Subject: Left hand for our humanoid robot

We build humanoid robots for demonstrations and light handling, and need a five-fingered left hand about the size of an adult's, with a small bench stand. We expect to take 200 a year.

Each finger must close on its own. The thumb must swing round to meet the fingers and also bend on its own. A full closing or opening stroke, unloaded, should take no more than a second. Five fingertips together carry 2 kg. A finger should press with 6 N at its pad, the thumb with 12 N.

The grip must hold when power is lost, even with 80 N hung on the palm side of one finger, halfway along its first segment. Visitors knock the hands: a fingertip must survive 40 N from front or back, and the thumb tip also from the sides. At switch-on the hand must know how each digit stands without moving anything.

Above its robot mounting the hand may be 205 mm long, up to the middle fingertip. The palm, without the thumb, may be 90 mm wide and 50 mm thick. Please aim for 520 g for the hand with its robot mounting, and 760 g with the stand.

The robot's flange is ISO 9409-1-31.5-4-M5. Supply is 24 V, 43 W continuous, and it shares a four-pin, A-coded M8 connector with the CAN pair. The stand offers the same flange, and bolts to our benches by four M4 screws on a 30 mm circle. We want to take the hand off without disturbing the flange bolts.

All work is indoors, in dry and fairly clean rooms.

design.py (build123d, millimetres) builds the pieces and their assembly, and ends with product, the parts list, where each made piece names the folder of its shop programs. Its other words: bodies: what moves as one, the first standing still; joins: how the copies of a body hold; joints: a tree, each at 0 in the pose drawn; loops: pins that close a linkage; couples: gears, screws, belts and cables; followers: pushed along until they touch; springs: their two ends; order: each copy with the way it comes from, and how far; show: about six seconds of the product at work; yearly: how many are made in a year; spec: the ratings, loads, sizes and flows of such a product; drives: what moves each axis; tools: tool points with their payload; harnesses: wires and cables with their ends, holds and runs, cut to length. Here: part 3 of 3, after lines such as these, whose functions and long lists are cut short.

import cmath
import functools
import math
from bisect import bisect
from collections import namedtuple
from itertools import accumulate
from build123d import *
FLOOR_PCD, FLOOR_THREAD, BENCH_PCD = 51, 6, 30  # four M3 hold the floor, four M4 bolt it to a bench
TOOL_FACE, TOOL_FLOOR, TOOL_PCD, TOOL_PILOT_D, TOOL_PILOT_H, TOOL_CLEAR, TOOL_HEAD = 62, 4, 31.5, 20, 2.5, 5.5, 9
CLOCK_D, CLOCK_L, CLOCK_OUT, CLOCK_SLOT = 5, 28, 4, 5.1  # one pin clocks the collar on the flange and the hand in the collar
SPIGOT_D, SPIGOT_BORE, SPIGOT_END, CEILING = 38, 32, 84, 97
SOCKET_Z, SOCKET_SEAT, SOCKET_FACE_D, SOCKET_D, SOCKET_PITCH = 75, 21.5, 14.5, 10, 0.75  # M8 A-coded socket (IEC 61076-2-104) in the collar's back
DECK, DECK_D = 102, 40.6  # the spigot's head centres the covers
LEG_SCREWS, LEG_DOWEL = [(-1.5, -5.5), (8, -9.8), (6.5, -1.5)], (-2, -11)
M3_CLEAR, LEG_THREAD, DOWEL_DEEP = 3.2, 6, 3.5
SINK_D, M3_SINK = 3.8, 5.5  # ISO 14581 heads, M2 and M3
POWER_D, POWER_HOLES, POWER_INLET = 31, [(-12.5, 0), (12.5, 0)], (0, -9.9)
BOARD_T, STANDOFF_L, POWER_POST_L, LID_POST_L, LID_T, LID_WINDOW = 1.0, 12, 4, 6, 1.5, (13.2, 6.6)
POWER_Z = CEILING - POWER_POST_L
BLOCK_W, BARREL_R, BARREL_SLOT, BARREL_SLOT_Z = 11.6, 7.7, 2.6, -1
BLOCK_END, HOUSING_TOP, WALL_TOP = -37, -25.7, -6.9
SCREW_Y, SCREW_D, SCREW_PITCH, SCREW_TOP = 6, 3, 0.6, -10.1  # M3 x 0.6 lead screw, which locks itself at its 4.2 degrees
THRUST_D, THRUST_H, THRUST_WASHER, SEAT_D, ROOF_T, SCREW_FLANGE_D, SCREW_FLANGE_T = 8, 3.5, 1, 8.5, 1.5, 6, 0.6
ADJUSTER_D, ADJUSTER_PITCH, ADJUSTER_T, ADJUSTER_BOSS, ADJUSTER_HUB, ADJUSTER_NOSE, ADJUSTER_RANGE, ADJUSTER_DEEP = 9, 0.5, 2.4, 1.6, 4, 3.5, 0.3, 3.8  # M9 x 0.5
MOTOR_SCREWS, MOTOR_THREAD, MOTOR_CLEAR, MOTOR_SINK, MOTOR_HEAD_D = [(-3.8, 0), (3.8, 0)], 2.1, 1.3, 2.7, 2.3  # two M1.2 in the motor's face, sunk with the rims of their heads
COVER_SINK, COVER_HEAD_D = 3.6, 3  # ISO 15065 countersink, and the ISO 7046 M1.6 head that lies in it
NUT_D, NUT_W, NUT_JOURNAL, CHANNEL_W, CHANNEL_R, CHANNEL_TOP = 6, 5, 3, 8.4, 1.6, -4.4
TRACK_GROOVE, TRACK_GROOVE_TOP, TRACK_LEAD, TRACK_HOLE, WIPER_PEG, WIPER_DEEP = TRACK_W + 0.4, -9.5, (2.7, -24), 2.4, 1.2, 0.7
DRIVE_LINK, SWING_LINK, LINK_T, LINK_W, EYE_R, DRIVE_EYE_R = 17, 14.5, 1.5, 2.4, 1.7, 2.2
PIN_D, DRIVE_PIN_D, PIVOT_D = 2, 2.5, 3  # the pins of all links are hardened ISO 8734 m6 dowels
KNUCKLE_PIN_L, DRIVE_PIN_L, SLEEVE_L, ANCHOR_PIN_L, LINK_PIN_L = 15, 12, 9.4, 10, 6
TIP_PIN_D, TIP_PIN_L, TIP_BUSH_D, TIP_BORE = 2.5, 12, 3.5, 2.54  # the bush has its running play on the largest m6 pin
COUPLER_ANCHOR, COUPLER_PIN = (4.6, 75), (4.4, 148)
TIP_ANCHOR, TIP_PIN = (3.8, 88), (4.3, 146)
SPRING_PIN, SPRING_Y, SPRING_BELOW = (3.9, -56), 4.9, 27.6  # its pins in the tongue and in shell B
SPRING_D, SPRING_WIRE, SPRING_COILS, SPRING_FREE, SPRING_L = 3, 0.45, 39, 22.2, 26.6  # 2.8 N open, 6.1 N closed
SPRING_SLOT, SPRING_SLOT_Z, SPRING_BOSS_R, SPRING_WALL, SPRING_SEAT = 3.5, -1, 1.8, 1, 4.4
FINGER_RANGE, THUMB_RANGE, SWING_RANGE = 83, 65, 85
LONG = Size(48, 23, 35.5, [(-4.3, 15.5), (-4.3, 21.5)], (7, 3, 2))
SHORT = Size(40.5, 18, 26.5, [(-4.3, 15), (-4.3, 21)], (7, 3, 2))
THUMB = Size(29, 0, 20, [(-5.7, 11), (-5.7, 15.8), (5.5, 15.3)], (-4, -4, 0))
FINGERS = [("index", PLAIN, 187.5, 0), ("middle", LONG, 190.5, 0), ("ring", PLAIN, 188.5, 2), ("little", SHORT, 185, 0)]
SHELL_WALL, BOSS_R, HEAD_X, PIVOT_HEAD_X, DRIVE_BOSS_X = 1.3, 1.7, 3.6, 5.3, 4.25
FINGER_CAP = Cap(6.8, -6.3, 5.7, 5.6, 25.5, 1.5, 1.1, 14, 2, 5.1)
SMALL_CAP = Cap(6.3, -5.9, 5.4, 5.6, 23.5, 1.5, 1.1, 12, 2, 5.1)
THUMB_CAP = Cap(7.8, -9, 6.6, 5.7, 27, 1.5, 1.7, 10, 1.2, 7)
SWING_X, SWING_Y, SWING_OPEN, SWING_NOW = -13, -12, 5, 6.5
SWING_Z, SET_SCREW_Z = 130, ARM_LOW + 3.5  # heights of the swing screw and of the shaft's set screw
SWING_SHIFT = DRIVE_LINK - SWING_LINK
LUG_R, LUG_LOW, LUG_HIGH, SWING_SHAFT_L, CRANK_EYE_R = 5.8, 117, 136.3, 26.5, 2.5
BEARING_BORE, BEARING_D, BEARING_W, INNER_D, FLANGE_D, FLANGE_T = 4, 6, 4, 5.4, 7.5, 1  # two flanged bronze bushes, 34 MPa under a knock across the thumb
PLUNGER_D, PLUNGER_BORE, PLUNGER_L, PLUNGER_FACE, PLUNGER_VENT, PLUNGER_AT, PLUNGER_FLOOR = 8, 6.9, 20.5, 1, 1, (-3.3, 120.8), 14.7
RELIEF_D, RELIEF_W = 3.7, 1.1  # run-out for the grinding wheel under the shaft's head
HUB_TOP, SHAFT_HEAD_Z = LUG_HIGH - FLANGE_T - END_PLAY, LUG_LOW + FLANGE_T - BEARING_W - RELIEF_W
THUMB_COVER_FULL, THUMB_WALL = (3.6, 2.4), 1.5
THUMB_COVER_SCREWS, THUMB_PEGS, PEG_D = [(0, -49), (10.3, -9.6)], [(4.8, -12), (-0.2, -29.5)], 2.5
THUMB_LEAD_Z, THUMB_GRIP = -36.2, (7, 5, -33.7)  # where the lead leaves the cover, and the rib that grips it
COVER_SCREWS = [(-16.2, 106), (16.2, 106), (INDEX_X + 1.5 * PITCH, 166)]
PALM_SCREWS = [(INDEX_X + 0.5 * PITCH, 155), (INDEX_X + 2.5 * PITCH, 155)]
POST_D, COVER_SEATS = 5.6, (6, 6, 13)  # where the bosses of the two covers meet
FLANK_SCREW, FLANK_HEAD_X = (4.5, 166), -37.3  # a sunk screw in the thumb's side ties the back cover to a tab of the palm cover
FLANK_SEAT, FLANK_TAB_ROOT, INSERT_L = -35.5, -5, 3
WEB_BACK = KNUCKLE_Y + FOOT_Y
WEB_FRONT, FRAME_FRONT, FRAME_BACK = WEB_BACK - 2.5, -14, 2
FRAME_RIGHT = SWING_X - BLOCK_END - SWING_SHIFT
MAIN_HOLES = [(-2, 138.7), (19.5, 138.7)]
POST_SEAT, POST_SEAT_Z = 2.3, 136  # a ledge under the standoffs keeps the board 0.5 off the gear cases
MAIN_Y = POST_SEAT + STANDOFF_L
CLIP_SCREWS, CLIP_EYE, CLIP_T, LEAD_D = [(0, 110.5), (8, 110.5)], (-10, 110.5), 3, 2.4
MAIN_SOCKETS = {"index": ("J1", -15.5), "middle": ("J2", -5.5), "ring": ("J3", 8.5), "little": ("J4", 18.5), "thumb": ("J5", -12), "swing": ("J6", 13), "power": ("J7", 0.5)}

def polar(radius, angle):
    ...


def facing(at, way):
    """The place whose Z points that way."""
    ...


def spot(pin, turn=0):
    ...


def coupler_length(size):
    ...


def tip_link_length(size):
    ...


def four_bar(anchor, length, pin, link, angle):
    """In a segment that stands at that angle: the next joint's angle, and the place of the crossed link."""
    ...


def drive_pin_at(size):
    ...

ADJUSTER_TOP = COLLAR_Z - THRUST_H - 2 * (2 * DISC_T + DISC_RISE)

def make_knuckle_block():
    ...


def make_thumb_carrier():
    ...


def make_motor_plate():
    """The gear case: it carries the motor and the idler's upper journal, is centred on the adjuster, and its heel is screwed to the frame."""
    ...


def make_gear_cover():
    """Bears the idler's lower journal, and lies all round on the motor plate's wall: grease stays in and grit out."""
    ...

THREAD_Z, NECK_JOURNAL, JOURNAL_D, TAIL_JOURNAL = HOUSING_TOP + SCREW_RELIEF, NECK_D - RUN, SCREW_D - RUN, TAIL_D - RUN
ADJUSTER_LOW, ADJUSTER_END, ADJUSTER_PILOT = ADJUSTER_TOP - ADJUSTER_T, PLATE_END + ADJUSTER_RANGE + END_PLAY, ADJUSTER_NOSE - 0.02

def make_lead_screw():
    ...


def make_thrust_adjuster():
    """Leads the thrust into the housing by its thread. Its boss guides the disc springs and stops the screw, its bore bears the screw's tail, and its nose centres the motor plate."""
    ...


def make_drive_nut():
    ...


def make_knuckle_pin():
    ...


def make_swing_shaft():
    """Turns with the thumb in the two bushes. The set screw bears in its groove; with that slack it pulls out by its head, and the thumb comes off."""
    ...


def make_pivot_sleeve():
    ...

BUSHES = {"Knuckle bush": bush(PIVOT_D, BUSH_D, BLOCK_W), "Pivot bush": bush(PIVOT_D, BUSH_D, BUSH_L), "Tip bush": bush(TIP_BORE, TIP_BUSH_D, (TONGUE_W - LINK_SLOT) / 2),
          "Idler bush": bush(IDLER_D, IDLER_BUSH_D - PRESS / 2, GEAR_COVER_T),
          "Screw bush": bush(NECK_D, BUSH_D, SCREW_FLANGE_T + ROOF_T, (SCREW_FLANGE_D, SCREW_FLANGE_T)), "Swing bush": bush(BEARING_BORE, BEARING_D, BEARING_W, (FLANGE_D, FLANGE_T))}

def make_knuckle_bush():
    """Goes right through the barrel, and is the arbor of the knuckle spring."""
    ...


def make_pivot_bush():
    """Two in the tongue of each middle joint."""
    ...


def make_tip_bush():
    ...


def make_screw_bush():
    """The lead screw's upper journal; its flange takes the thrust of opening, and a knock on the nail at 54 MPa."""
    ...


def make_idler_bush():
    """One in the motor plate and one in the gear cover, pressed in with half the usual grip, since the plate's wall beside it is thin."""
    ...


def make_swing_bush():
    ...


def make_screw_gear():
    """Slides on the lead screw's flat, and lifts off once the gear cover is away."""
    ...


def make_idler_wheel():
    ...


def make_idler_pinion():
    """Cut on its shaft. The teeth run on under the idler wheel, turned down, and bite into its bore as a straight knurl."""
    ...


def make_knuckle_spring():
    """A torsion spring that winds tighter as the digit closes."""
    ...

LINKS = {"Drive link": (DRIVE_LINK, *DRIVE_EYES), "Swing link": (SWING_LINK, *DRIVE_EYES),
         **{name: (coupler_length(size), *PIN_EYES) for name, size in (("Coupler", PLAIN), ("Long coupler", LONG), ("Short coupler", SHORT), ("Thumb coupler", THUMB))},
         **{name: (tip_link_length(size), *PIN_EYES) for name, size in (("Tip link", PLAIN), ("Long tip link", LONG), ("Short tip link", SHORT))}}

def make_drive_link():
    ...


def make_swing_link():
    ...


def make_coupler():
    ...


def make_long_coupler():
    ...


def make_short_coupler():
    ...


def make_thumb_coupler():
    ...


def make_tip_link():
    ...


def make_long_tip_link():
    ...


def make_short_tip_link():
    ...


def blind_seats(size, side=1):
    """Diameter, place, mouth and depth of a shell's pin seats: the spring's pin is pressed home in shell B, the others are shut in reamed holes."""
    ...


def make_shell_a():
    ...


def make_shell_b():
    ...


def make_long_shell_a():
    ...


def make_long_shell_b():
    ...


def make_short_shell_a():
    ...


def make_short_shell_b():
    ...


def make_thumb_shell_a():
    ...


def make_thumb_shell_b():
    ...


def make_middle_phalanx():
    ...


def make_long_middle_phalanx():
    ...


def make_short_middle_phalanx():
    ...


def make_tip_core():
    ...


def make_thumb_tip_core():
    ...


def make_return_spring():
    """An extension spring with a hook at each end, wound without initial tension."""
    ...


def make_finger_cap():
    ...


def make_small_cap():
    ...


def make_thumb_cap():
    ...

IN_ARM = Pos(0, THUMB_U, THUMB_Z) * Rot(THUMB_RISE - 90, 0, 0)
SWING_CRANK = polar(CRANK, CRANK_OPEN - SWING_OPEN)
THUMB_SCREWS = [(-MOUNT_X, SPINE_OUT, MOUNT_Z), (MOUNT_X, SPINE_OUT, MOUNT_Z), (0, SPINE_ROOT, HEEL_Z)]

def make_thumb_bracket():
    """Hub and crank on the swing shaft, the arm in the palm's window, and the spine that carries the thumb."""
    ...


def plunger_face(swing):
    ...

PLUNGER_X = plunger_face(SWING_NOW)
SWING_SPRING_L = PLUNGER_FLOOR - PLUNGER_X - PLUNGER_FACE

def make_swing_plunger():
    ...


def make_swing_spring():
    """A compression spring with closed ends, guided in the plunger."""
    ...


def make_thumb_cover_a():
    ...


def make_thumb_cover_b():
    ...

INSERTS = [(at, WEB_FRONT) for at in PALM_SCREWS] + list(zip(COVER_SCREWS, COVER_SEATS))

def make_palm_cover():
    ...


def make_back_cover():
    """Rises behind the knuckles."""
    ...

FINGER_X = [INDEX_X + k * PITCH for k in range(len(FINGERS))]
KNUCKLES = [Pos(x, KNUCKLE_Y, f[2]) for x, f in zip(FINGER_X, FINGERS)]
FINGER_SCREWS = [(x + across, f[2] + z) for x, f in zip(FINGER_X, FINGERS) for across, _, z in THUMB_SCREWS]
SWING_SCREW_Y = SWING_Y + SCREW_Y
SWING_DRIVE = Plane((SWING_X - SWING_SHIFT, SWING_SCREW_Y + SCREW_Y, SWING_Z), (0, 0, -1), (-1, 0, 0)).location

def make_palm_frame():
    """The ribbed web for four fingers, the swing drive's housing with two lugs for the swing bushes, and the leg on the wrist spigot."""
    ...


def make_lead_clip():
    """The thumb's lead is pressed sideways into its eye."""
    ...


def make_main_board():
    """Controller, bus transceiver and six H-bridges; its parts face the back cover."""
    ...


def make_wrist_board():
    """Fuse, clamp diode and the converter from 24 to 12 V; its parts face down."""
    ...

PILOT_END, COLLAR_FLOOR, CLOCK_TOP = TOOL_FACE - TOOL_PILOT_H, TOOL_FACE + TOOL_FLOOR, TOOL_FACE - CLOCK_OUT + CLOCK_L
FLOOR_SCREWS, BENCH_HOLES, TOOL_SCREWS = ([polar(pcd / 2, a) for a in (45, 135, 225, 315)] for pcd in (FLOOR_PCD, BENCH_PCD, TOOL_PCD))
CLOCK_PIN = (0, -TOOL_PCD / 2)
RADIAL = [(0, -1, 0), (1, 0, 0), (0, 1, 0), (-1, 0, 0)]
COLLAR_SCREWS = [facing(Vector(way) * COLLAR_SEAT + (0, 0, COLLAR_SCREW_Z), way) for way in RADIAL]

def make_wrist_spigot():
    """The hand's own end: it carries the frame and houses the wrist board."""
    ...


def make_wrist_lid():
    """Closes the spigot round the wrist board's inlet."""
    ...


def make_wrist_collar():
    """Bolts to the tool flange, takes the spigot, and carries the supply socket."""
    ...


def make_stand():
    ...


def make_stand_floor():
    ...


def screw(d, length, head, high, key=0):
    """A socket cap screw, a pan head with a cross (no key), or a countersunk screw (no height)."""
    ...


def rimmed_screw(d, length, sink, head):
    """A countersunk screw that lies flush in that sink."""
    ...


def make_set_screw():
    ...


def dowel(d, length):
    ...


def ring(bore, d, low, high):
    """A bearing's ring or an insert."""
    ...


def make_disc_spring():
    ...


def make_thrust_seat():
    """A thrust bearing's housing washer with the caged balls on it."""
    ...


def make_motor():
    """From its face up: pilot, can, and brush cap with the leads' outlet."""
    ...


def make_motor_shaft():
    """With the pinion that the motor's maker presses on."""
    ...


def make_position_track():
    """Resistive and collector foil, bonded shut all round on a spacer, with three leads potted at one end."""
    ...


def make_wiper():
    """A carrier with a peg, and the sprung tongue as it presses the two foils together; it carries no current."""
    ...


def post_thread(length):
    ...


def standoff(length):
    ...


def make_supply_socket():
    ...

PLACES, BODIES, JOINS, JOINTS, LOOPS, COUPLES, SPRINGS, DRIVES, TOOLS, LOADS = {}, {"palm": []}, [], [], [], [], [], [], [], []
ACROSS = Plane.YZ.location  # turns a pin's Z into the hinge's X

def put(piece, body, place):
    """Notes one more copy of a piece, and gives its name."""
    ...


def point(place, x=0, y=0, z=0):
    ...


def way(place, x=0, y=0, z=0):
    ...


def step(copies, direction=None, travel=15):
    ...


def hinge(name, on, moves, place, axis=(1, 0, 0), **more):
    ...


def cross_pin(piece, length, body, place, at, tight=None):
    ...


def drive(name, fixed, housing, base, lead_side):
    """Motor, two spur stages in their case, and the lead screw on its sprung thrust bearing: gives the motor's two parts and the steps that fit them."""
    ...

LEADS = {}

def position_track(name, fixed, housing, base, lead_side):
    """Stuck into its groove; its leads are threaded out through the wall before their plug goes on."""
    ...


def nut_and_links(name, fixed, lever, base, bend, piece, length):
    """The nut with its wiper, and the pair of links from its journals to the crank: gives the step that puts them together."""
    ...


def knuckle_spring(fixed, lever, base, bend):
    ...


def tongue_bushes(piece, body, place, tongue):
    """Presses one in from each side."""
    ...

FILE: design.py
def crossed_link(name, piece, anchored, driven, place, length):
    hinge(name, anchored, name, place, (0, 0, 1))
    LOOPS.append({"between": [name, driven], "at": point(place, length), "axis": way(place, z=1)})
    return put(piece, name, place)


def return_spring(anchored, pulled, place, a, b):
    """Hooked over two pins, which are given as y + z j."""
    along = (b - a) / abs(b - a)
    start = (a + b - SPRING_L * along) / 2
    axis = place * facing((0, start.real, start.imag), (0, along.real, along.imag))
    name = put("Return spring", anchored, axis)
    SPRINGS.append({"copy": name, "from": [anchored, point(axis)], "to": [pulled, point(axis, z=SPRING_L)]})
    return name


def digit(name, size, fixed, base, bend, lead_side):
    """Places one finger or the thumb with its drive; gives its block, and the steps that build it on the bench."""
    kind = lambda piece: ("Thumb " if size is THUMB else "Long " if size is LONG else "Short " if size is SHORT else "") + piece
    sized = lambda piece: kind(piece)[0].upper() + kind(piece)[1:]
    proximal, middle, tip = f"{name} proximal", f"{name} middle", f"{name} tip"
    left, right = way(base, x=-1), way(base, x=1)
    first = base * Rot(size.rest[0] + bend, 0, 0)
    middle_angle, coupler_place = four_bar(COUPLER_ANCHOR, size.proximal, COUPLER_PIN, coupler_length(size), size.rest[0] + bend)
    second = first * Pos(0, 0, size.proximal) * Rot(middle_angle, 0, 0)

    housing = put("Thumb carrier" if size is THUMB else "Knuckle block", fixed, base)
    arbor = put("Knuckle bush", fixed, base * Pos(-BLOCK_W / 2, 0, 0) * ACROSS)
    JOINS.append([arbor, housing, "press"])
    anchor = cross_pin("Anchor pin", ANCHOR_PIN_L, fixed, base, polar(*COUPLER_ANCHOR), housing)
    shells = [put(sized(f"shell {half}"), proximal, first) for half in "AB"]
    shell_screws = [put("Shell screw", proximal, first * facing((-HEAD_X, *at), (-1, 0, 0))) for at in size.screws]
    pivot_screws = [put("Pivot screw", proximal, first * facing((side * PIVOT_HEAD_X, 0, size.proximal), (side, 0, 0))) for side in (-1, 1)]
    knuckle_pin, sleeve = put("Knuckle pin", proximal, first * ACROSS), put("Pivot sleeve", proximal, first * Pos(0, 0, size.proximal) * ACROSS)
    drive_pin = cross_pin("Drive pin", DRIVE_PIN_L, proximal, first, drive_pin_at(size))
    axis = "thumb bend" if size is THUMB else f"{name} knuckle"
    hinge(axis, fixed, proximal, base, range=[-bend, (THUMB_RANGE if size is THUMB else FINGER_RANGE) - bend])

    if size is THUMB:
        last, cap_size, middle = second, THUMB_CAP, tip
        tongue, cap = put("Thumb tip core", tip, last), put("Thumb cap", tip, last)
        JOINS.append([cap, tongue, "glue"])
        hinge("thumb tip joint", proximal, tip, last)
        chain, peg, hooks = [step(tongue), *tongue_bushes("Pivot bush", tip, last, tongue), step(cap, way(last, z=1), 25)], [], []
    else:
        tip_angle, tip_link_place = four_bar(TIP_ANCHOR, size.middle, TIP_PIN, tip_link_length(size), middle_angle)
        last, cap_size = second * Pos(0, 0, size.middle) * Rot(tip_angle, 0, 0), SMALL_CAP if size is SHORT else FINGER_CAP
        tongue, bone, cap = put(sized("middle phalanx"), middle, second), put("Tip core", tip, last), put("Small cap" if size is SHORT else "Finger cap", tip, last)
        JOINS.append([cap, bone, "glue"])
        hinge(f"{name} middle joint", proximal, middle, second)
        hinge(f"{name} tip joint", middle, tip, last)
        tip_link = crossed_link(f"{name} tip link", sized("tip link"), proximal, tip, second * tip_link_place, tip_link_length(size))
        hook = blind_seats(size)["spring pin"][1]
        spring = return_spring(proximal, middle, first, complex(*hook), 1j * size.proximal + spot(SPRING_PIN, middle_angle))
        chain = [step(bone), *tongue_bushes("Tip bush", tip, last, bone), step(cap, way(last, z=1), 25),
                 step(tip_link, way(second * tip_link_place, x=-1)), step(cross_pin("Link pin", LINK_PIN_L, tip, last, polar(*TIP_PIN), bone), left),
                 {"group": middle, "steps": [step(tongue), *tongue_bushes("Pivot bush", middle, second, tongue), step(cross_pin("Hook pin", LINK_PIN_L, middle, second, polar(*SPRING_PIN), tongue), left)]},
                 step(f"@{middle}", way(second, z=-1), 30), step(cross_pin("Tip pin", TIP_PIN_L, middle, second, (0, size.middle), tongue), left)]
        peg = [step(cross_pin("Hook pin", LINK_PIN_L, proximal, first * Pos(SPRING_SEAT - LINK_PIN_L / 2, 0, 0), hook, shells[1]), left)]
        hooks = [step(cross_pin("Anchor pin", ANCHOR_PIN_L, proximal, first, blind_seats(size)["anchor pin"][1]), left), {"put": [spring], "path": [way(first, z=-4), way(first, x=-15)]}]
    coupler = crossed_link(f"{name} coupler", sized("coupler"), fixed, middle, first * coupler_place, coupler_length(size))
    # Shell B, with the sleeve screwed to it, is the jig: the pins go into it one at a time, and the spring is hooked on from the open side.
    chain += [step(coupler, way(second, y=-1)), step(cross_pin("Link pin", LINK_PIN_L, middle, second, polar(*COUPLER_PIN), tongue), left),
              {"group": proximal, "steps": [step(shells[1]), *peg, step(sleeve, left), step(pivot_screws[1], right)]}, step(f"@{proximal}", right), *hooks]

    track = position_track(name, fixed, housing, base, lead_side)
    nut = nut_and_links(name, fixed, proximal, base, bend, "Drive link", DRIVE_LINK)
    motor, drive_steps = drive(name, fixed, housing, base, lead_side)
    DRIVES.append({"joint": axis, "by": motor, **RATING})
    pad = {"on": cap, "at": point(last, 0, cap_size.front + 1, cap_size.tip - 8)}
    TOOLS.append({**pad, "payload_kg": PAYLOAD / 5})
    LOADS.append({**pad, "newtons": THUMB_FORCE if size is THUMB else FINGER_FORCE, "way": way(last, y=1)})
    if size is LONG:
        LOADS.append({"on": shells[1], "at": point(first, 1, -7, size.proximal / 2), "newtons": STATIC_LOAD, "way": way(first, y=1)})
    if size in (LONG, THUMB):
        LOADS.extend({**pad, "newtons": KNOCK, "way": way(last, y=side)} for side in (-1, 1))
    if size is THUMB:
        LOADS.extend({**pad, "newtons": KNOCK, "way": way(last, x=side)} for side in (-1, 1))
    return housing, [step(housing), step(knuckle_spring(fixed, proximal, base, bend), way(base, y=1)), step(arbor, left), track, nut, step(f"@{name} nut", way(base, y=1)), *drive_steps,
                     {"group": f"{name} chain", "steps": chain}, step(f"@{name} chain", way(first, y=1, z=1), 20), step(anchor, left), step(knuckle_pin, left, 20), step(drive_pin, left),
                     step(shells[0], left), step([*shell_screws, pivot_screws[0]], left)]


# The spur stages (17.7 to 1, 80%) and the screw (friction 0.17, 27%) make 40 N of each mN m of the motor, and 12 mm/s unloaded.
# Rated, 0.55 A at half duty, that is 2.8 mN m and 112 N; at the peak, 0.9 A for a second, 4.6 mN m and 185 N.
# They are the torques of closing; a digit that is pushed open by its drive has 0.3 and 0.5 N m, since the collar then runs on bronze.
RATING = {"rated": 0.53, "peak": 0.88, "speed": 107}
PAYLOAD = 2  # kg, shared by five fingertips
FINGER_FORCE, THUMB_FORCE, STATIC_LOAD = 6, 12, 80  # N: at the pads with peak current, and hung on the middle of one proximal segment without power
KNOCK = 40  # N on a fingertip or the thumb's, from either side, and across the thumb, without power: up to 900 N along a lead screw
FRONT, BACK, ABOVE, BELOW, LEFT = (0, -1, 0), (0, 1, 0), (0, 0, 1), (0, 0, -1), (-1, 0, 0)

stand, floor, collar, spigot, frame, palm_cover, back_cover = (put(piece, "palm", Location()) for piece in ("Stand", "Stand floor", "Wrist collar", "Wrist spigot", "Palm frame", "Palm cover", "Back cover"))
socket = put("Supply socket", "palm", facing((0, SOCKET_SEAT, SOCKET_Z), BACK))
floor_screws = [put("Floor screw", "palm", facing((x, y, 0), BELOW)) for x, y in FLOOR_SCREWS]
collar_screws = [put("Collar screw", "palm", place) for place in COLLAR_SCREWS]
flange_screws = [put("Flange screw", "palm", Pos(x, y, COLLAR_FLOOR)) for x, y in TOOL_SCREWS]
clock_pin = put("Flange pin", "palm", Pos(*CLOCK_PIN, TOOL_FACE - CLOCK_OUT))
leg_screws = [put("Leg screw", "palm", facing((x, y, CEILING), BELOW)) for x, y in LEG_SCREWS]
leg_dowel = put("Link pin", "palm", Pos(*LEG_DOWEL, DECK - DOWEL_DEEP))
finger_screws = [put("Mount screw", "palm", facing((x, WEB_FRONT, z), FRONT)) for x, z in FINGER_SCREWS]
inserts = [put("Cover insert", "palm", facing((x, seat, z), BACK)) for (x, z), seat in INSERTS]
palm_screws = [put("Cover screw", "palm", facing((x, WEB_BACK, z), BACK)) for x, z in PALM_SCREWS]
back_screws = [put("Cover screw", "palm", facing((x, seat + 2, z), BACK)) for (x, z), seat in zip(COVER_SCREWS, COVER_SEATS)]

flank_insert, flank_screw = (put(piece, "palm", facing((x, *FLANK_SCREW), LEFT)) for piece, x in (("Cover insert", FLANK_SEAT), ("Flank screw", FLANK_HEAD_X)))
clip = put("Lead clip", "palm", Plane.XZ.offset(-FRAME_BACK - CLIP_T).location)
clip_screws = [put("Clip screw", "palm", facing((x, FRAME_BACK + CLIP_T, z), BACK)) for x, z in CLIP_SCREWS]
main_board = put("Main board", "palm", Plane((0, MAIN_Y, 0), (-1, 0, 0), BACK).location)
main_posts = [put("Standoff", "palm", Plane((x, POST_SEAT, z), (1, 0, 0), BACK).location) for x, z in MAIN_HOLES]
main_screws = [put("Board screw", "palm", facing((x, MAIN_Y + BOARD_T, z), BACK)) for x, z in MAIN_HOLES]
wrist_board = put("Wrist board", "palm", Pos(0, 0, POWER_Z) * Rot(180, 0, 0))
wrist_posts = [put("Wrist standoff", "palm", facing((x, y, CEILING), BELOW)) for x, y in POWER_HOLES]
lid_posts = [put("Lid standoff", "palm", facing((x, y, POWER_Z - BOARD_T), BELOW)) for x, y in POWER_HOLES]
lid = put("Wrist lid", "palm", Pos(0, 0, SPIGOT_END))
lid_screws = [put("Board screw", "palm", facing((x, y, SPIGOT_END), BELOW)) for x, y in POWER_HOLES]
JOINS += [[clock_pin, collar, "press"], [leg_dowel, spigot, "press"], *([insert, palm_cover, "press"] for insert in [*inserts, flank_insert])]  # the leg's dowel is a transition fit between two blind holes; the knurled inserts are melted in

finger_steps = []
for k, (name, size, _, bend) in enumerate(FINGERS):
    _, bench = digit(name, size, "palm", KNUCKLES[k], bend, (-1) ** k)
    finger_steps += [{"group": name, "steps": bench}, step(f"@{name}", BACK, 40), step(finger_screws[3 * k:3 * k + 3], FRONT)]

ARM = Pos(SWING_X, SWING_Y, 0) * Rot(0, 0, 90 + SWING_OPEN + SWING_NOW)
THUMB_BASE = ARM * IN_ARM
bracket = put("Thumb bracket", "thumb base", ARM)
swing_shaft = put("Swing shaft", "thumb base", ARM * Pos(0, 0, SHAFT_HEAD_Z))
set_screw = put("Set screw", "thumb base", ARM * facing((RELIEF_D / 2 + 2, 0, SET_SCREW_Z), (1, 0, 0)))
crank_pin = put("Drive pin", "thumb base", ARM * Pos(*SWING_CRANK, HUB_TOP - DRIVE_PIN_L))
PLUNGER_AXIS = Pos(PLUNGER_X, *PLUNGER_AT) * ACROSS
plunger, swing_spring = put("Swing plunger", "swing plunger", PLUNGER_AXIS), put("Swing spring", "palm", PLUNGER_AXIS * Pos(0, 0, PLUNGER_FACE))
JOINTS.append({"name": "swing plunger", "type": "slide", "on": "palm", "moves": "swing plunger", "at": point(PLUNGER_AXIS, z=PLUNGER_L / 2), "axis": way(PLUNGER_AXIS, z=-1),
               "range": [PLUNGER_X - plunger_face(swing) for swing in (0, SWING_RANGE)]})
SPRINGS.append({"copy": swing_spring, "from": ["swing plunger", point(PLUNGER_AXIS, z=PLUNGER_FACE)], "to": ["palm", point(PLUNGER_AXIS, z=PLUNGER_FACE + SWING_SPRING_L)]})
swing_bushes = [put("Swing bush", "palm", seat) for seat in (facing((SWING_X, SWING_Y, LUG_LOW + FLANGE_T), BELOW), facing((SWING_X, SWING_Y, LUG_HIGH - FLANGE_T), ABOVE))]
thumb_screws = [put(piece, "thumb base", THUMB_BASE * facing(at, FRONT)) for piece, at in zip(("Mount screw", "Mount screw", "Heel screw"), THUMB_SCREWS)]
thumb_covers = [put(f"Thumb cover {half}", "thumb base", THUMB_BASE) for half in "AB"]
thumb_cover_screws = [put("Thumb cover screw", "thumb base", THUMB_BASE * facing((THUMB_WALL, *at), (1, 0, 0))) for at in THUMB_COVER_SCREWS]
JOINS += [[crank_pin, bracket, "press"], *([name, frame, "press"] for name in swing_bushes)]
hinge("thumb swing", "palm", "thumb base", ARM * Pos(0, 0, SWING_Z), (0, 0, 1), range=[-SWING_NOW, SWING_RANGE - SWING_NOW])
_, thumb_bench = digit("thumb", THUMB, "thumb base", THUMB_BASE, 0, 1)
SWING_BASE = Plane((SWING_X, SWING_Y, SWING_Z), ABOVE, (-1, 0, 0)).location
swing_track = position_track("swing", "palm", frame, SWING_BASE * Pos(0, 0, SWING_SHIFT), 1)
swing_nut = nut_and_links("swing", "palm", "thumb base", SWING_BASE, SWING_NOW, "Swing link", SWING_LINK)
swing_motor, swing_steps = drive("swing", "palm", frame, SWING_DRIVE, 1)
DRIVES.append({"joint": "thumb swing", "by": swing_motor, **RATING})

thumb_steps = [*thumb_bench, step(bracket, way(THUMB_BASE, y=-1), 25), step(thumb_screws, way(THUMB_BASE, y=-1)),
               swing_nut, step("@swing nut", [1, 0, 0]), step(crank_pin, ABOVE),
               step(thumb_covers[0], way(THUMB_BASE, x=-1), 20), step(thumb_covers[1], way(THUMB_BASE, x=1), 20), step(thumb_cover_screws, way(THUMB_BASE, x=1))]
hand_steps = [step(frame), {"put": swing_bushes[:1], "path": [[0, 0, 5], [0, -20, 0]]}, {"put": swing_bushes[1:], "path": [[0, 0, -5], [0, -20, 0]]},
              swing_track, step(swing_spring, [-1, 0, 0], 30), step(plunger, [-1, 0, 0], 30),
              {"group": "thumb", "steps": thumb_steps}, step("@thumb", [-1, 0, 0], 50), step(swing_shaft, BELOW, 40), step(set_screw, way(ARM, x=1)), *swing_steps, *finger_steps,
              {"group": "spigot", "steps": [step(spigot), step(leg_dowel, ABOVE)]}, step("@spigot", BELOW), step(leg_screws, BELOW, 25),
              step(wrist_posts, BELOW, 20), {"group": "wrist board", "steps": [step(wrist_board)]}, step("@wrist board", BELOW, 25), step(lid_posts, BELOW), step(lid, BELOW), step(lid_screws, BELOW),
              step(clip, BACK, 25), step(clip_screws, BACK, 25),
              step(main_posts, BACK, 25), step(main_board, BACK, 25), step(main_screws, BACK),
              {"group": "palm cover", "steps": [step(palm_cover), step(inserts, BACK, 30), step(flank_insert, LEFT)]}, step("@palm cover", FRONT, 60), step(palm_screws, BACK, 35),
              step(back_cover, BACK, 30), step(back_screws, BACK, 20), step(flank_screw, LEFT)]
# Every screw in metal is set with medium threadlocker; lead screws, gears and pins are greased.
ORDER = [step(stand), step(floor, BELOW), step(floor_screws, BELOW), {"group": "collar", "steps": [step(collar), step(clock_pin, ABOVE, 45), step(socket, BACK, 20)]}, step("@collar", ABOVE, 35),
         step(flange_screws, ABOVE, 50), {"group": "hand", "steps": hand_steps}, step("@hand", ABOVE, 40),
         *(step(name, list(direction)) for name, direction in zip(collar_screws, RADIAL))]


def copies(piece, shape):
    return [place * shape for place in PLACES[piece]]


if __name__ == "__main__":
    assembly = Compound(children=[
        *copies("Stand", make_stand()),  # Stand
        *copies("Stand floor", make_stand_floor()),  # Stand floor
        *copies("Wrist collar", make_wrist_collar()),  # Wrist collar
        *copies("Wrist spigot", make_wrist_spigot()),  # Wrist spigot
        *copies("Wrist lid", make_wrist_lid()),  # Wrist lid
        *copies("Palm frame", make_palm_frame()),  # Palm frame
        *copies("Palm cover", make_palm_cover()),  # Palm cover
        *copies("Back cover", make_back_cover()),  # Back cover
        *copies("Lead clip", make_lead_clip()),  # Lead clip
        *copies("Main board", make_main_board()),  # Main board
        *copies("Wrist board", make_wrist_board()),  # Wrist board
        *copies("Knuckle block", make_knuckle_block()),  # Knuckle block
        *copies("Thumb carrier", make_thumb_carrier()),  # Thumb carrier
        *copies("Thumb bracket", make_thumb_bracket()),  # Thumb bracket
        *copies("Thumb cover A", make_thumb_cover_a()),  # Thumb cover A
        *copies("Thumb cover B", make_thumb_cover_b()),  # Thumb cover B
        *copies("Shell A", make_shell_a()),  # Shell A
        *copies("Shell B", make_shell_b()),  # Shell B
        *copies("Long shell A", make_long_shell_a()),  # Long shell A
        *copies("Long shell B", make_long_shell_b()),  # Long shell B
        *copies("Short shell A", make_short_shell_a()),  # Short shell A
        *copies("Short shell B", make_short_shell_b()),  # Short shell B
        *copies("Thumb shell A", make_thumb_shell_a()),  # Thumb shell A
        *copies("Thumb shell B", make_thumb_shell_b()),  # Thumb shell B
        *copies("Middle phalanx", make_middle_phalanx()),  # Middle phalanx
        *copies("Long middle phalanx", make_long_middle_phalanx()),  # Long middle phalanx
        *copies("Short middle phalanx", make_short_middle_phalanx()),  # Short middle phalanx
        *copies("Tip core", make_tip_core()),  # Tip core
        *copies("Thumb tip core", make_thumb_tip_core()),  # Thumb tip core
        *copies("Tip bush", make_tip_bush()),  # Tip bush
        *copies("Pivot bush", make_pivot_bush()),  # Pivot bush
        *copies("Knuckle bush", make_knuckle_bush()),  # Knuckle bush
        *copies("Screw bush", make_screw_bush()),  # Screw bush
        *copies("Idler bush", make_idler_bush()),  # Idler bush
        *copies("Swing bush", make_swing_bush()),  # Swing bush
        *copies("Finger cap", make_finger_cap()),  # Finger cap
        *copies("Small cap", make_small_cap()),  # Small cap
        *copies("Thumb cap", make_thumb_cap()),  # Thumb cap
        *copies("Coupler", make_coupler()),  # Coupler
        *copies("Long coupler", make_long_coupler()),  # Long coupler
        *copies("Short coupler", make_short_coupler()),  # Short coupler
        *copies("Thumb coupler", make_thumb_coupler()),  # Thumb coupler
        *copies("Tip link", make_tip_link()),  # Tip link
        *copies("Long tip link", make_long_tip_link()),  # Long tip link
        *copies("Short tip link", make_short_tip_link()),  # Short tip link
        *copies("Drive link", make_drive_link()),  # Drive link
        *copies("Swing link", make_swing_link()),  # Swing link
        *copies("Motor plate", make_motor_plate()),  # Motor plate
        *copies("Gear cover", make_gear_cover()),  # Gear cover
        *copies("Lead screw", make_lead_screw()),  # Lead screw
        *copies("Thrust adjuster", make_thrust_adjuster()),  # Thrust adjuster
        *copies("Drive nut", make_drive_nut()),  # Drive nut
        *copies("Screw gear", make_screw_gear()),  # Screw gear
        *copies("Idler wheel", make_idler_wheel()),  # Idler wheel
        *copies("Idler pinion", make_idler_pinion()),  # Idler pinion
        *copies("Knuckle pin", make_knuckle_pin()),  # Knuckle pin
        *copies("Pivot sleeve", make_pivot_sleeve()),  # Pivot sleeve
        *copies("Swing shaft", make_swing_shaft()),  # Swing shaft
        *copies("Swing plunger", make_swing_plunger()),  # Swing plunger
        *copies("Swing spring", make_swing_spring()),  # Swing spring
        *copies("Knuckle spring", make_knuckle_spring()),  # Knuckle spring
        *copies("Return spring", make_return_spring()),  # Return spring
        *copies("Motor", make_motor()),  # Motor
        *copies("Motor shaft", make_motor_shaft()),  # Motor shaft
        *copies("Position track", make_position_track()),  # Position track
        *copies("Wiper", make_wiper()),  # Wiper
        *copies("Standoff", standoff(STANDOFF_L)),  # Standoff
        *copies("Wrist standoff", standoff(POWER_POST_L)),  # Wrist standoff
        *copies("Lid standoff", standoff(LID_POST_L)),  # Lid standoff
        *copies("Supply socket", make_supply_socket()),  # Supply socket
        *copies("Thrust bearing seat", make_thrust_seat()),  # Thrust bearing seat
        *copies("Thrust bearing runner", ring(SCREW_D, THRUST_D - 0.2, THRUST_H - THRUST_WASHER, THRUST_H)),  # Thrust bearing runner
        *copies("Disc spring", make_disc_spring()),  # Disc spring
        *copies("Cover insert", ring(2, 3, -INSERT_L, 0)),  # Cover insert
        *copies("Link pin", dowel(PIN_D, LINK_PIN_L)),  # Link pin
        *copies("Hook pin", dowel(PIN_D, LINK_PIN_L)),  # Hook pin
        *copies("Anchor pin", dowel(PIN_D, ANCHOR_PIN_L)),  # Anchor pin
        *copies("Tip pin", dowel(TIP_PIN_D, TIP_PIN_L)),  # Tip pin
        *copies("Drive pin", dowel(DRIVE_PIN_D, DRIVE_PIN_L)),  # Drive pin
        *copies("Flange pin", dowel(CLOCK_D, CLOCK_L)),  # Flange pin
        *copies("Flange screw", screw(5, 10, 8.5, 5, 4)),  # Flange screw
        *copies("Shell screw", screw(1.6, 6, 3, 1.6, 1.5)),  # Shell screw
        *copies("Pivot screw", screw(1.6, 4, 3.2, 1.3)),  # Pivot screw
        *copies("Mount screw", screw(2, 6, SINK_D, 0, 1.3)),  # Mount screw
        *copies("Flank screw", screw(2, 4, SINK_D, 0, 1.3)),  # Flank screw
        *copies("Heel screw", screw(2, 8, SINK_D, 0, 1.3)),  # Heel screw
        *copies("Plate screw", screw(1.6, 4, 3, 1.6, 1.5)),  # Plate screw
        *copies("Gear cover screw", rimmed_screw(1.6, 6, COVER_SINK, COVER_HEAD_D)),  # Gear cover screw
        *copies("Motor screw", rimmed_screw(1.2, 4, MOTOR_SINK, MOTOR_HEAD_D)),  # Motor screw
        *copies("Floor screw", screw(3, 8, M3_SINK, 0, 2)),  # Floor screw
        *copies("Collar screw", screw(3, 6, M3_SINK, 0, 2)),  # Collar screw
        *copies("Leg screw", screw(3, 10, 5.5, 3, 2.5)),  # Leg screw
        *copies("Cover screw", screw(2, 5, 3.8, 2, 1.5)),  # Cover screw
        *copies("Thumb cover screw", screw(1.7, 5, 3.2, 1.4)),  # Thumb cover screw
        *copies("Board screw", screw(2, 4, 4, 1.6)),  # Board screw
        *copies("Clip screw", screw(2, 6, 4, 1.6)),  # Clip screw
        *copies("Set screw", make_set_screw()),  # Set screw
    ])

# ================================================================ product
ALU, ALU_HARD, BRONZE, ACETAL = "aluminium 6061-T6", "aluminium 7075-T6", "phosphor bronze", "acetal (POM)"
PIN_STEEL, SHEET, ALLOY = "stainless steel 420", "stainless spring steel 301", "alloy steel 42CrMo4"
SILVER, BLACK, COVER = "aluminium", "#1d1e22 anodised", "#26272b plastic"
MADE = [(ALU, SILVER, ["Stand", "Stand floor", "Wrist collar", "Shell A", "Shell B", "Long shell A", "Long shell B", "Short shell A", "Short shell B", "Thumb shell A", "Thumb shell B"]),
        (ALU_HARD, SILVER, ["Knuckle block", "Thumb carrier", "Thumb bracket", "Wrist spigot"]),
        (ALU_HARD, BLACK, ["Palm frame", "Motor plate", "Gear cover", "Middle phalanx", "Long middle phalanx", "Short middle phalanx", "Tip core", "Thumb tip core"]),
        ("ABS", COVER, ["Palm cover", "Back cover", "Thumb cover A", "Thumb cover B"]),
        ("rubber NBR", "black rubber", ["Finger cap", "Small cap", "Thumb cap"]),
        (SHEET, "stainless steel", LINKS), (ALLOY, "blackened steel", ["Lead screw", "Screw gear", "Idler wheel", "Idler pinion", "Pivot sleeve", "Swing shaft"]),
        ("spring steel", "steel", ["Return spring", "Knuckle spring", "Swing spring"]), (PIN_STEEL, "stainless steel", ["Knuckle pin"]),
        (BRONZE, "bronze", ["Drive nut", "Thrust adjuster", "Swing plunger", *BUSHES]), (ACETAL, "black plastic", ["Lead clip", "Wrist lid"]), ("FR4", "black", ["Main board", "Wrist board"])]
MOTOR = "coreless DC motor 10 x 24, 12 V 0.43 A, 2.2 mN m, 21500 rpm, 5.2 ohm, 0.12 mH, with leads and a steel pinion of 6 teeth, module 0.3"
THRUST_BEARING = "thrust ball bearing F3-8M, 3 x 8 x 3.5, grooved, static rating 590 N"


def thread(male, d, pitch, low, high, at=(0, 0)):
    return {"male": male, "d": d, "pitch": pitch, "from": [*at, high], "to": [*at, low]}


def sunk_screw(d, pitch, length, head, grams, finish="blackened steel"):
    return {"bought": f"countersunk hexalobular screw M{d} x {length}, ISO 14581", "material": "stainless steel 304" if "stainless" in finish else ALLOY, "finish": finish, "grams": grams,
            "threads": [thread(True, d, pitch, -length, (d - head) / 2)]}


def hardened_pin(d, length, grams):
    return {"bought": f"hardened dowel pin {d} m6 x {length}, steel, ISO 8734", "material": "hardened steel, 60 HRC", "finish": "ground steel", "grams": grams}


def post(length, grams):
    return {"bought": f"male-female hexagon standoff M2 x {length} + 3, 4 across flats, brass", "material": "brass", "finish": "brass", "grams": grams,
            "threads": [thread(True, 2, 0.4, -3, 0), thread(False, 2, 0.4, length - post_thread(length), length)]}


THREADS = {"Lead screw": {"threads": [thread(True, SCREW_D, SCREW_PITCH, THREAD_Z, SCREW_TOP)]},
           "Drive nut": {"threads": [{"male": False, "d": SCREW_D, "pitch": SCREW_PITCH, "from": [NUT_D / 2, 0, 0], "to": [-NUT_D / 2, 0, 0]}]},
           "Thrust adjuster": {"threads": [thread(True, ADJUSTER_D, ADJUSTER_PITCH, ADJUSTER_LOW, ADJUSTER_TOP)]},
           **dict.fromkeys(("Knuckle block", "Thumb carrier"), {"threads": [thread(False, ADJUSTER_D, ADJUSTER_PITCH, BLOCK_END, BLOCK_END + ADJUSTER_DEEP, (0, SCREW_Y))]}),
           "Palm frame": {"threads": [{"male": False, "d": ADJUSTER_D, "pitch": ADJUSTER_PITCH, "from": [FRAME_RIGHT, SWING_SCREW_Y, SWING_Z], "to": [FRAME_RIGHT - ADJUSTER_DEEP, SWING_SCREW_Y, SWING_Z]}]}}
BOUGHT = {
    "Motor": {"bought": MOTOR, "material": "steel", "finish": "nickel", "grams": 10.8, "threads": [thread(False, 1.2, 0.25, 0, MOTOR_THREAD, at) for at in MOTOR_SCREWS]},
    "Motor shaft": {"bought": MOTOR, "material": "steel", "finish": "steel", "grams": 0.08},
    "Position track": {"bought": "sealed membrane potentiometer 14 x 5 x 0.5, IP65, 10 kohm, 11 mm of travel, self-adhesive, with three leads", "material": "PET", "finish": "black", "grams": 0.05},
    "Wiper": {"bought": "membrane potentiometer wiper, 1 N, plastic tip on a steel leaf, on a carrier with peg", "material": "PA6", "finish": "black plastic", "grams": 0.01},
    "Thrust bearing seat": {"bought": THRUST_BEARING, "material": "bearing steel 100Cr6", "finish": "steel", "grams": 0.6},
    "Thrust bearing runner": {"bought": THRUST_BEARING, "material": "bearing steel 100Cr6", "finish": "steel", "grams": 0.3},
    "Disc spring": {"bought": "disc spring DIN 2093 A, 8 x 4.2 x 0.4, 210 N", "material": "spring steel 51CrV4", "finish": "phosphated, dark grey", "grams": 0.11, "flexible": True},
    "Drive pin": hardened_pin(DRIVE_PIN_D, DRIVE_PIN_L, 0.46), "Link pin": hardened_pin(PIN_D, LINK_PIN_L, 0.15), "Anchor pin": hardened_pin(PIN_D, ANCHOR_PIN_L, 0.25),
    "Flange pin": {"bought": "ISO2338 5x28"}, "Flange screw": {"bought": "ISO4762 M5x10"},
    "Hook pin": {"bought": "ISO2338 2x6"}, "Tip pin": {"bought": "ISO2338 2.5x12", "finish": "blackened steel"},
    "Shell screw": {"bought": "ISO4762 M1.6x6", "finish": "blackened steel"}, "Pivot screw": {"bought": "ISO7045 M1.6x4"},
    "Plate screw": {"bought": "ISO4762 M1.6x4", "finish": "blackened steel"}, "Gear cover screw": {**sunk_screw(1.6, 0.35, 6, COVER_SINK, 0.1), "bought": "countersunk cross-head screw M1.6 x 6, ISO 7046"},
    "Mount screw": sunk_screw(2, 0.4, 6, SINK_D, 0.15), "Heel screw": sunk_screw(2, 0.4, 8, SINK_D, 0.2), "Flank screw": sunk_screw(2, 0.4, 4, SINK_D, 0.11),
    "Motor screw": {"bought": "countersunk cross-head screw M1.2 x 4", "material": "stainless steel 304", "finish": "stainless steel", "grams": 0.04, "threads": [thread(True, 1.2, 0.25, -4, -0.75)]},
    "Floor screw": sunk_screw(3, 0.5, 8, M3_SINK, 0.45), "Collar screw": sunk_screw(3, 0.5, 6, M3_SINK, 0.35, "stainless steel"), "Leg screw": {"bought": "ISO4762 M3x10"},
    "Cover screw": {"bought": "ISO4762 M2x5", "finish": "blackened steel"}, "Cover insert": {"bought": "INSERT M2x3"}, "Thumb cover screw": {"bought": "TAPPING 1.7x5", "finish": "blackened steel"},
    "Board screw": {"bought": "ISO7045 M2x4"}, "Clip screw": {"bought": "ISO7045 M2x6"}, "Set screw": {"bought": "ISO4026 M2x2"},
    "Standoff": post(STANDOFF_L, 1.3), "Wrist standoff": post(POWER_POST_L, 0.45), "Lid standoff": post(LID_POST_L, 0.65),
    "Supply socket": {"bought": "circular connector M8 A, 4 pins, male, panel, front mount, 30 V, 3 A", "material": "brass, nickel plated", "finish": "nickel", "grams": 7, "threads": [thread(True, SOCKET_D, SOCKET_PITCH, -6, 0)]},
}
MOTOR_AMPS = 0.55
SUPPLY_PINS, WRIST_PINS = ["+24V", "CANH", "GND", "CANL"], ["+12V", "GND", "CANH", "CANL"]  # the M8 socket as in CiA 303-1


def lead_nets(name):
    return [f"{name.upper()}_M1", f"{name.upper()}_M2", "GND", f"{name.upper()}_POS", "+3V3"]


def motor_lead(name, runs, holds=None, after=palm_screws[-1]):
    """The two wires that a motor comes with and the three of its track, crimped into one plug for the main board."""
    starts, colours = ("motor.1", "motor.2", "track.1", "track.2", "track.3"), ("red", "black", "blue", "yellow", "brown")
    plug = {"board": main_board, "ref": MAIN_SOCKETS[name][0], "keyed": "marker sleeve with the socket's number", "after": palm_screws[-1], "fitted_in_place": True}
    return {"name": f"{name.capitalize()} lead", "after": after, "ends": {**LEADS[name], "board": plug}, "holds": holds or {}, "runs": runs,
            "wires": [[net, start, f"board.{k}", f"AWG{28 if k < 3 else 32} {colour} PTFE flex", MOTOR_AMPS if k < 3 else 0.001] for k, (net, start, colour) in enumerate(zip(lead_nets(name), starts, colours), 1)]}


def finger_lead(k, from_motor, from_track):
    name, x = FINGERS[k][0], FINGER_X[k] + (-1) ** k * 7.6
    return motor_lead(name, [["motor", from_motor, [x, 2, 165.5], [x, 10, 163.5], "board"], ["track", from_track, [x, 6, FINGERS[k][2] + TRACK_LEAD[1]], [x, 11, 162], "board"]], after=LEADS[name]["track"]["on"])


def feed(nets, ends, size, amps):
    colours = {"+24V": "red", "+12V": "orange", "GND": "black", "CANH": "yellow", "CANL": "green"}
    return [[net, f"{ends[0]}.{k}", f"{ends[1]}.{k}", f"{'AWG26' if 'CAN' in net else size} {colours[net]} PTFE", 0.05 if "CAN" in net else amps] for k, net in enumerate(nets, 1)]


# 24 V, 1.8 A (2.2 A at the peak, 2.5 A fuse), and CAN: M8 socket in the collar, collar harness, JST XH on the wrist board; all bear 3 A. The host's supply cuts the drives; the hand has no stop button, brake or fan.
# 12 V, 3.3 A (the controller keeps the sum under 4 A; the converter gives 5 A, and its 60 V input bears the 45 V at which the suppressor clamps): Nano-Fit of 6 A on the wrist board, wrist harness of AWG20, main board.
# Motors, 0.55 A each and 0.9 A at the peak, set by PWM at 100 kHz from a shunt in the motor's own lead, whose amplifier gives 1 V an ampere at any duty; the bridges' trip at 1.25 A is only a guard.
# Index and middle are on U2, ring and little on U3, thumb and swing on U4, by wires 1 and 2 of their leads.
# 3.3 V, 0.12 A: U6 on the main board, for controller, transceiver, current amplifiers and the six position tracks (wires 3 to 5 of the leads, to the controller's converters).
# The tracks read each nut's place directly, so nothing moves at power-up and a grip is kept; the controller keeps thumb and fingers apart. An open track reads 0 V, and its drive is stopped.
# A motor is on only while it moves or tightens; the self-locking screw then holds the grip.
HARNESSES = [
    *(finger_lead(k, *lengths) for k, lengths in enumerate(((31, 25), (38, 31), (36, 30), (31, 25)))),
    motor_lead("swing", [["motor", 32, [6, 6, 119], [10, 11, 112], "board"], ["track", 60, [8.4, -7, 135.8], [8.4, 4, 136.3], [10, 11.5, 132], [14, 11, 116], [14, 13, 111], "board"]], after=LEADS["swing"]["track"]["on"]),
    motor_lead("thumb", [["motor", 26, point(THUMB_BASE, 7, -4.5, -30), "rib"], ["track", 26, point(THUMB_BASE, 8, 0, -24), point(THUMB_BASE, 8, -4, -29), "rib"],
                         {"via": ["rib", 67, point(THUMB_BASE, 5, 15, -38), point(ARM, 0, 28, 108), point(ARM, 3, 15, 112), "clip", 19, [-11, 13, 111.5], "board"], "cover": "sleeve"}],
               {"rib": {"by": thumb_covers[1], "at": point(THUMB_BASE, *THUMB_GRIP), "along": way(THUMB_BASE, y=1), "after": thumb_covers[1]},
                "clip": {"by": clip, "at": [CLIP_EYE[0], FRAME_BACK + CLIP_T / 2, CLIP_EYE[1]], "along": BACK, "after": clip_screws[-1]}}, thumb_covers[0]),
    {"name": "Wrist", "after": main_board, "ends": {"wrist": {"board": wrist_board, "ref": "J2"}, "main": {"board": main_board, "ref": MAIN_SOCKETS["power"][0], "out": FRONT}},
     "runs": [["wrist", 25, [0, 7, 118], "main"]], "wires": feed(WRIST_PINS, ("wrist", "main"), "AWG20", 6 * MOTOR_AMPS)},
    {"name": "Collar", "after": socket, "ends": {"socket": {"on": socket, "by": "solder", "at": [0, SOCKET_SEAT - 9, SOCKET_Z], "out": FRONT, "row": [1, 0, 0], "pitch": 1.1}, "wrist": {"board": wrist_board, "ref": "J1"}},
     "runs": [{"via": ["socket", 70, [4, 0, 72], [12, -4, 76], [10, 5, 79], [-4, 5, 80], [-10, -2, 76], [-4, -8, 73], "wrist"], "cover": "twisted"}], "wires": feed(SUPPLY_PINS, ("socket", "wrist"), "AWG22", 1.8)},
]

AXES = ["index knuckle", "middle knuckle", "ring knuckle", "little knuckle", "thumb swing", "thumb bend"]
SHOW = [(6, 4, 0, 0, 66, 0, 0.8),
        (40, 14, 8, 4, 66, 26, 0.6),
        (10, 14, 8, 4, 72, 12, 0.5),
        (8, 42.5, 14, 6, 78, 26, 0.5),
        (0, 0, 0, 0, 10, 0, 0.8),
        (80, 80, 78, 80, 10, 0, 1),
        (80, 80, 78, 80, 20, 58, 0.8),
        (0, 0, 0, 0, 0, 0, 1.2)]

product = {
    "name": "Five-finger linkage robot hand", "yearly": 200,
    "pieces": {**{name: {"folder": name.lower().replace(" ", "_"), "material": material, "finish": finish, **THREADS.get(name, {})} for material, finish, names in MADE for name in names}, **BOUGHT},
    "bodies": BODIES, "joins": JOINS, "joints": JOINTS, "loops": LOOPS, "couples": COUPLES, "springs": SPRINGS,
    "followers": [{"joint": "swing plunger", "between": [plunger, bracket], "toward": 1}], "drives": DRIVES, "tools": TOOLS, "harnesses": HARNESSES, "order": ORDER,
    "show": [{"move": dict(zip(AXES, pose)), "seconds": seconds} for *pose, seconds in SHOW],
    "spec": {"grams": 520 + 240, "volts": 24, "watts": 43, "loads": LOADS, "mates": [[collar, f"PCD {TOOL_PCD}"], [floor, f"PCD {BENCH_PCD}"]]},
}
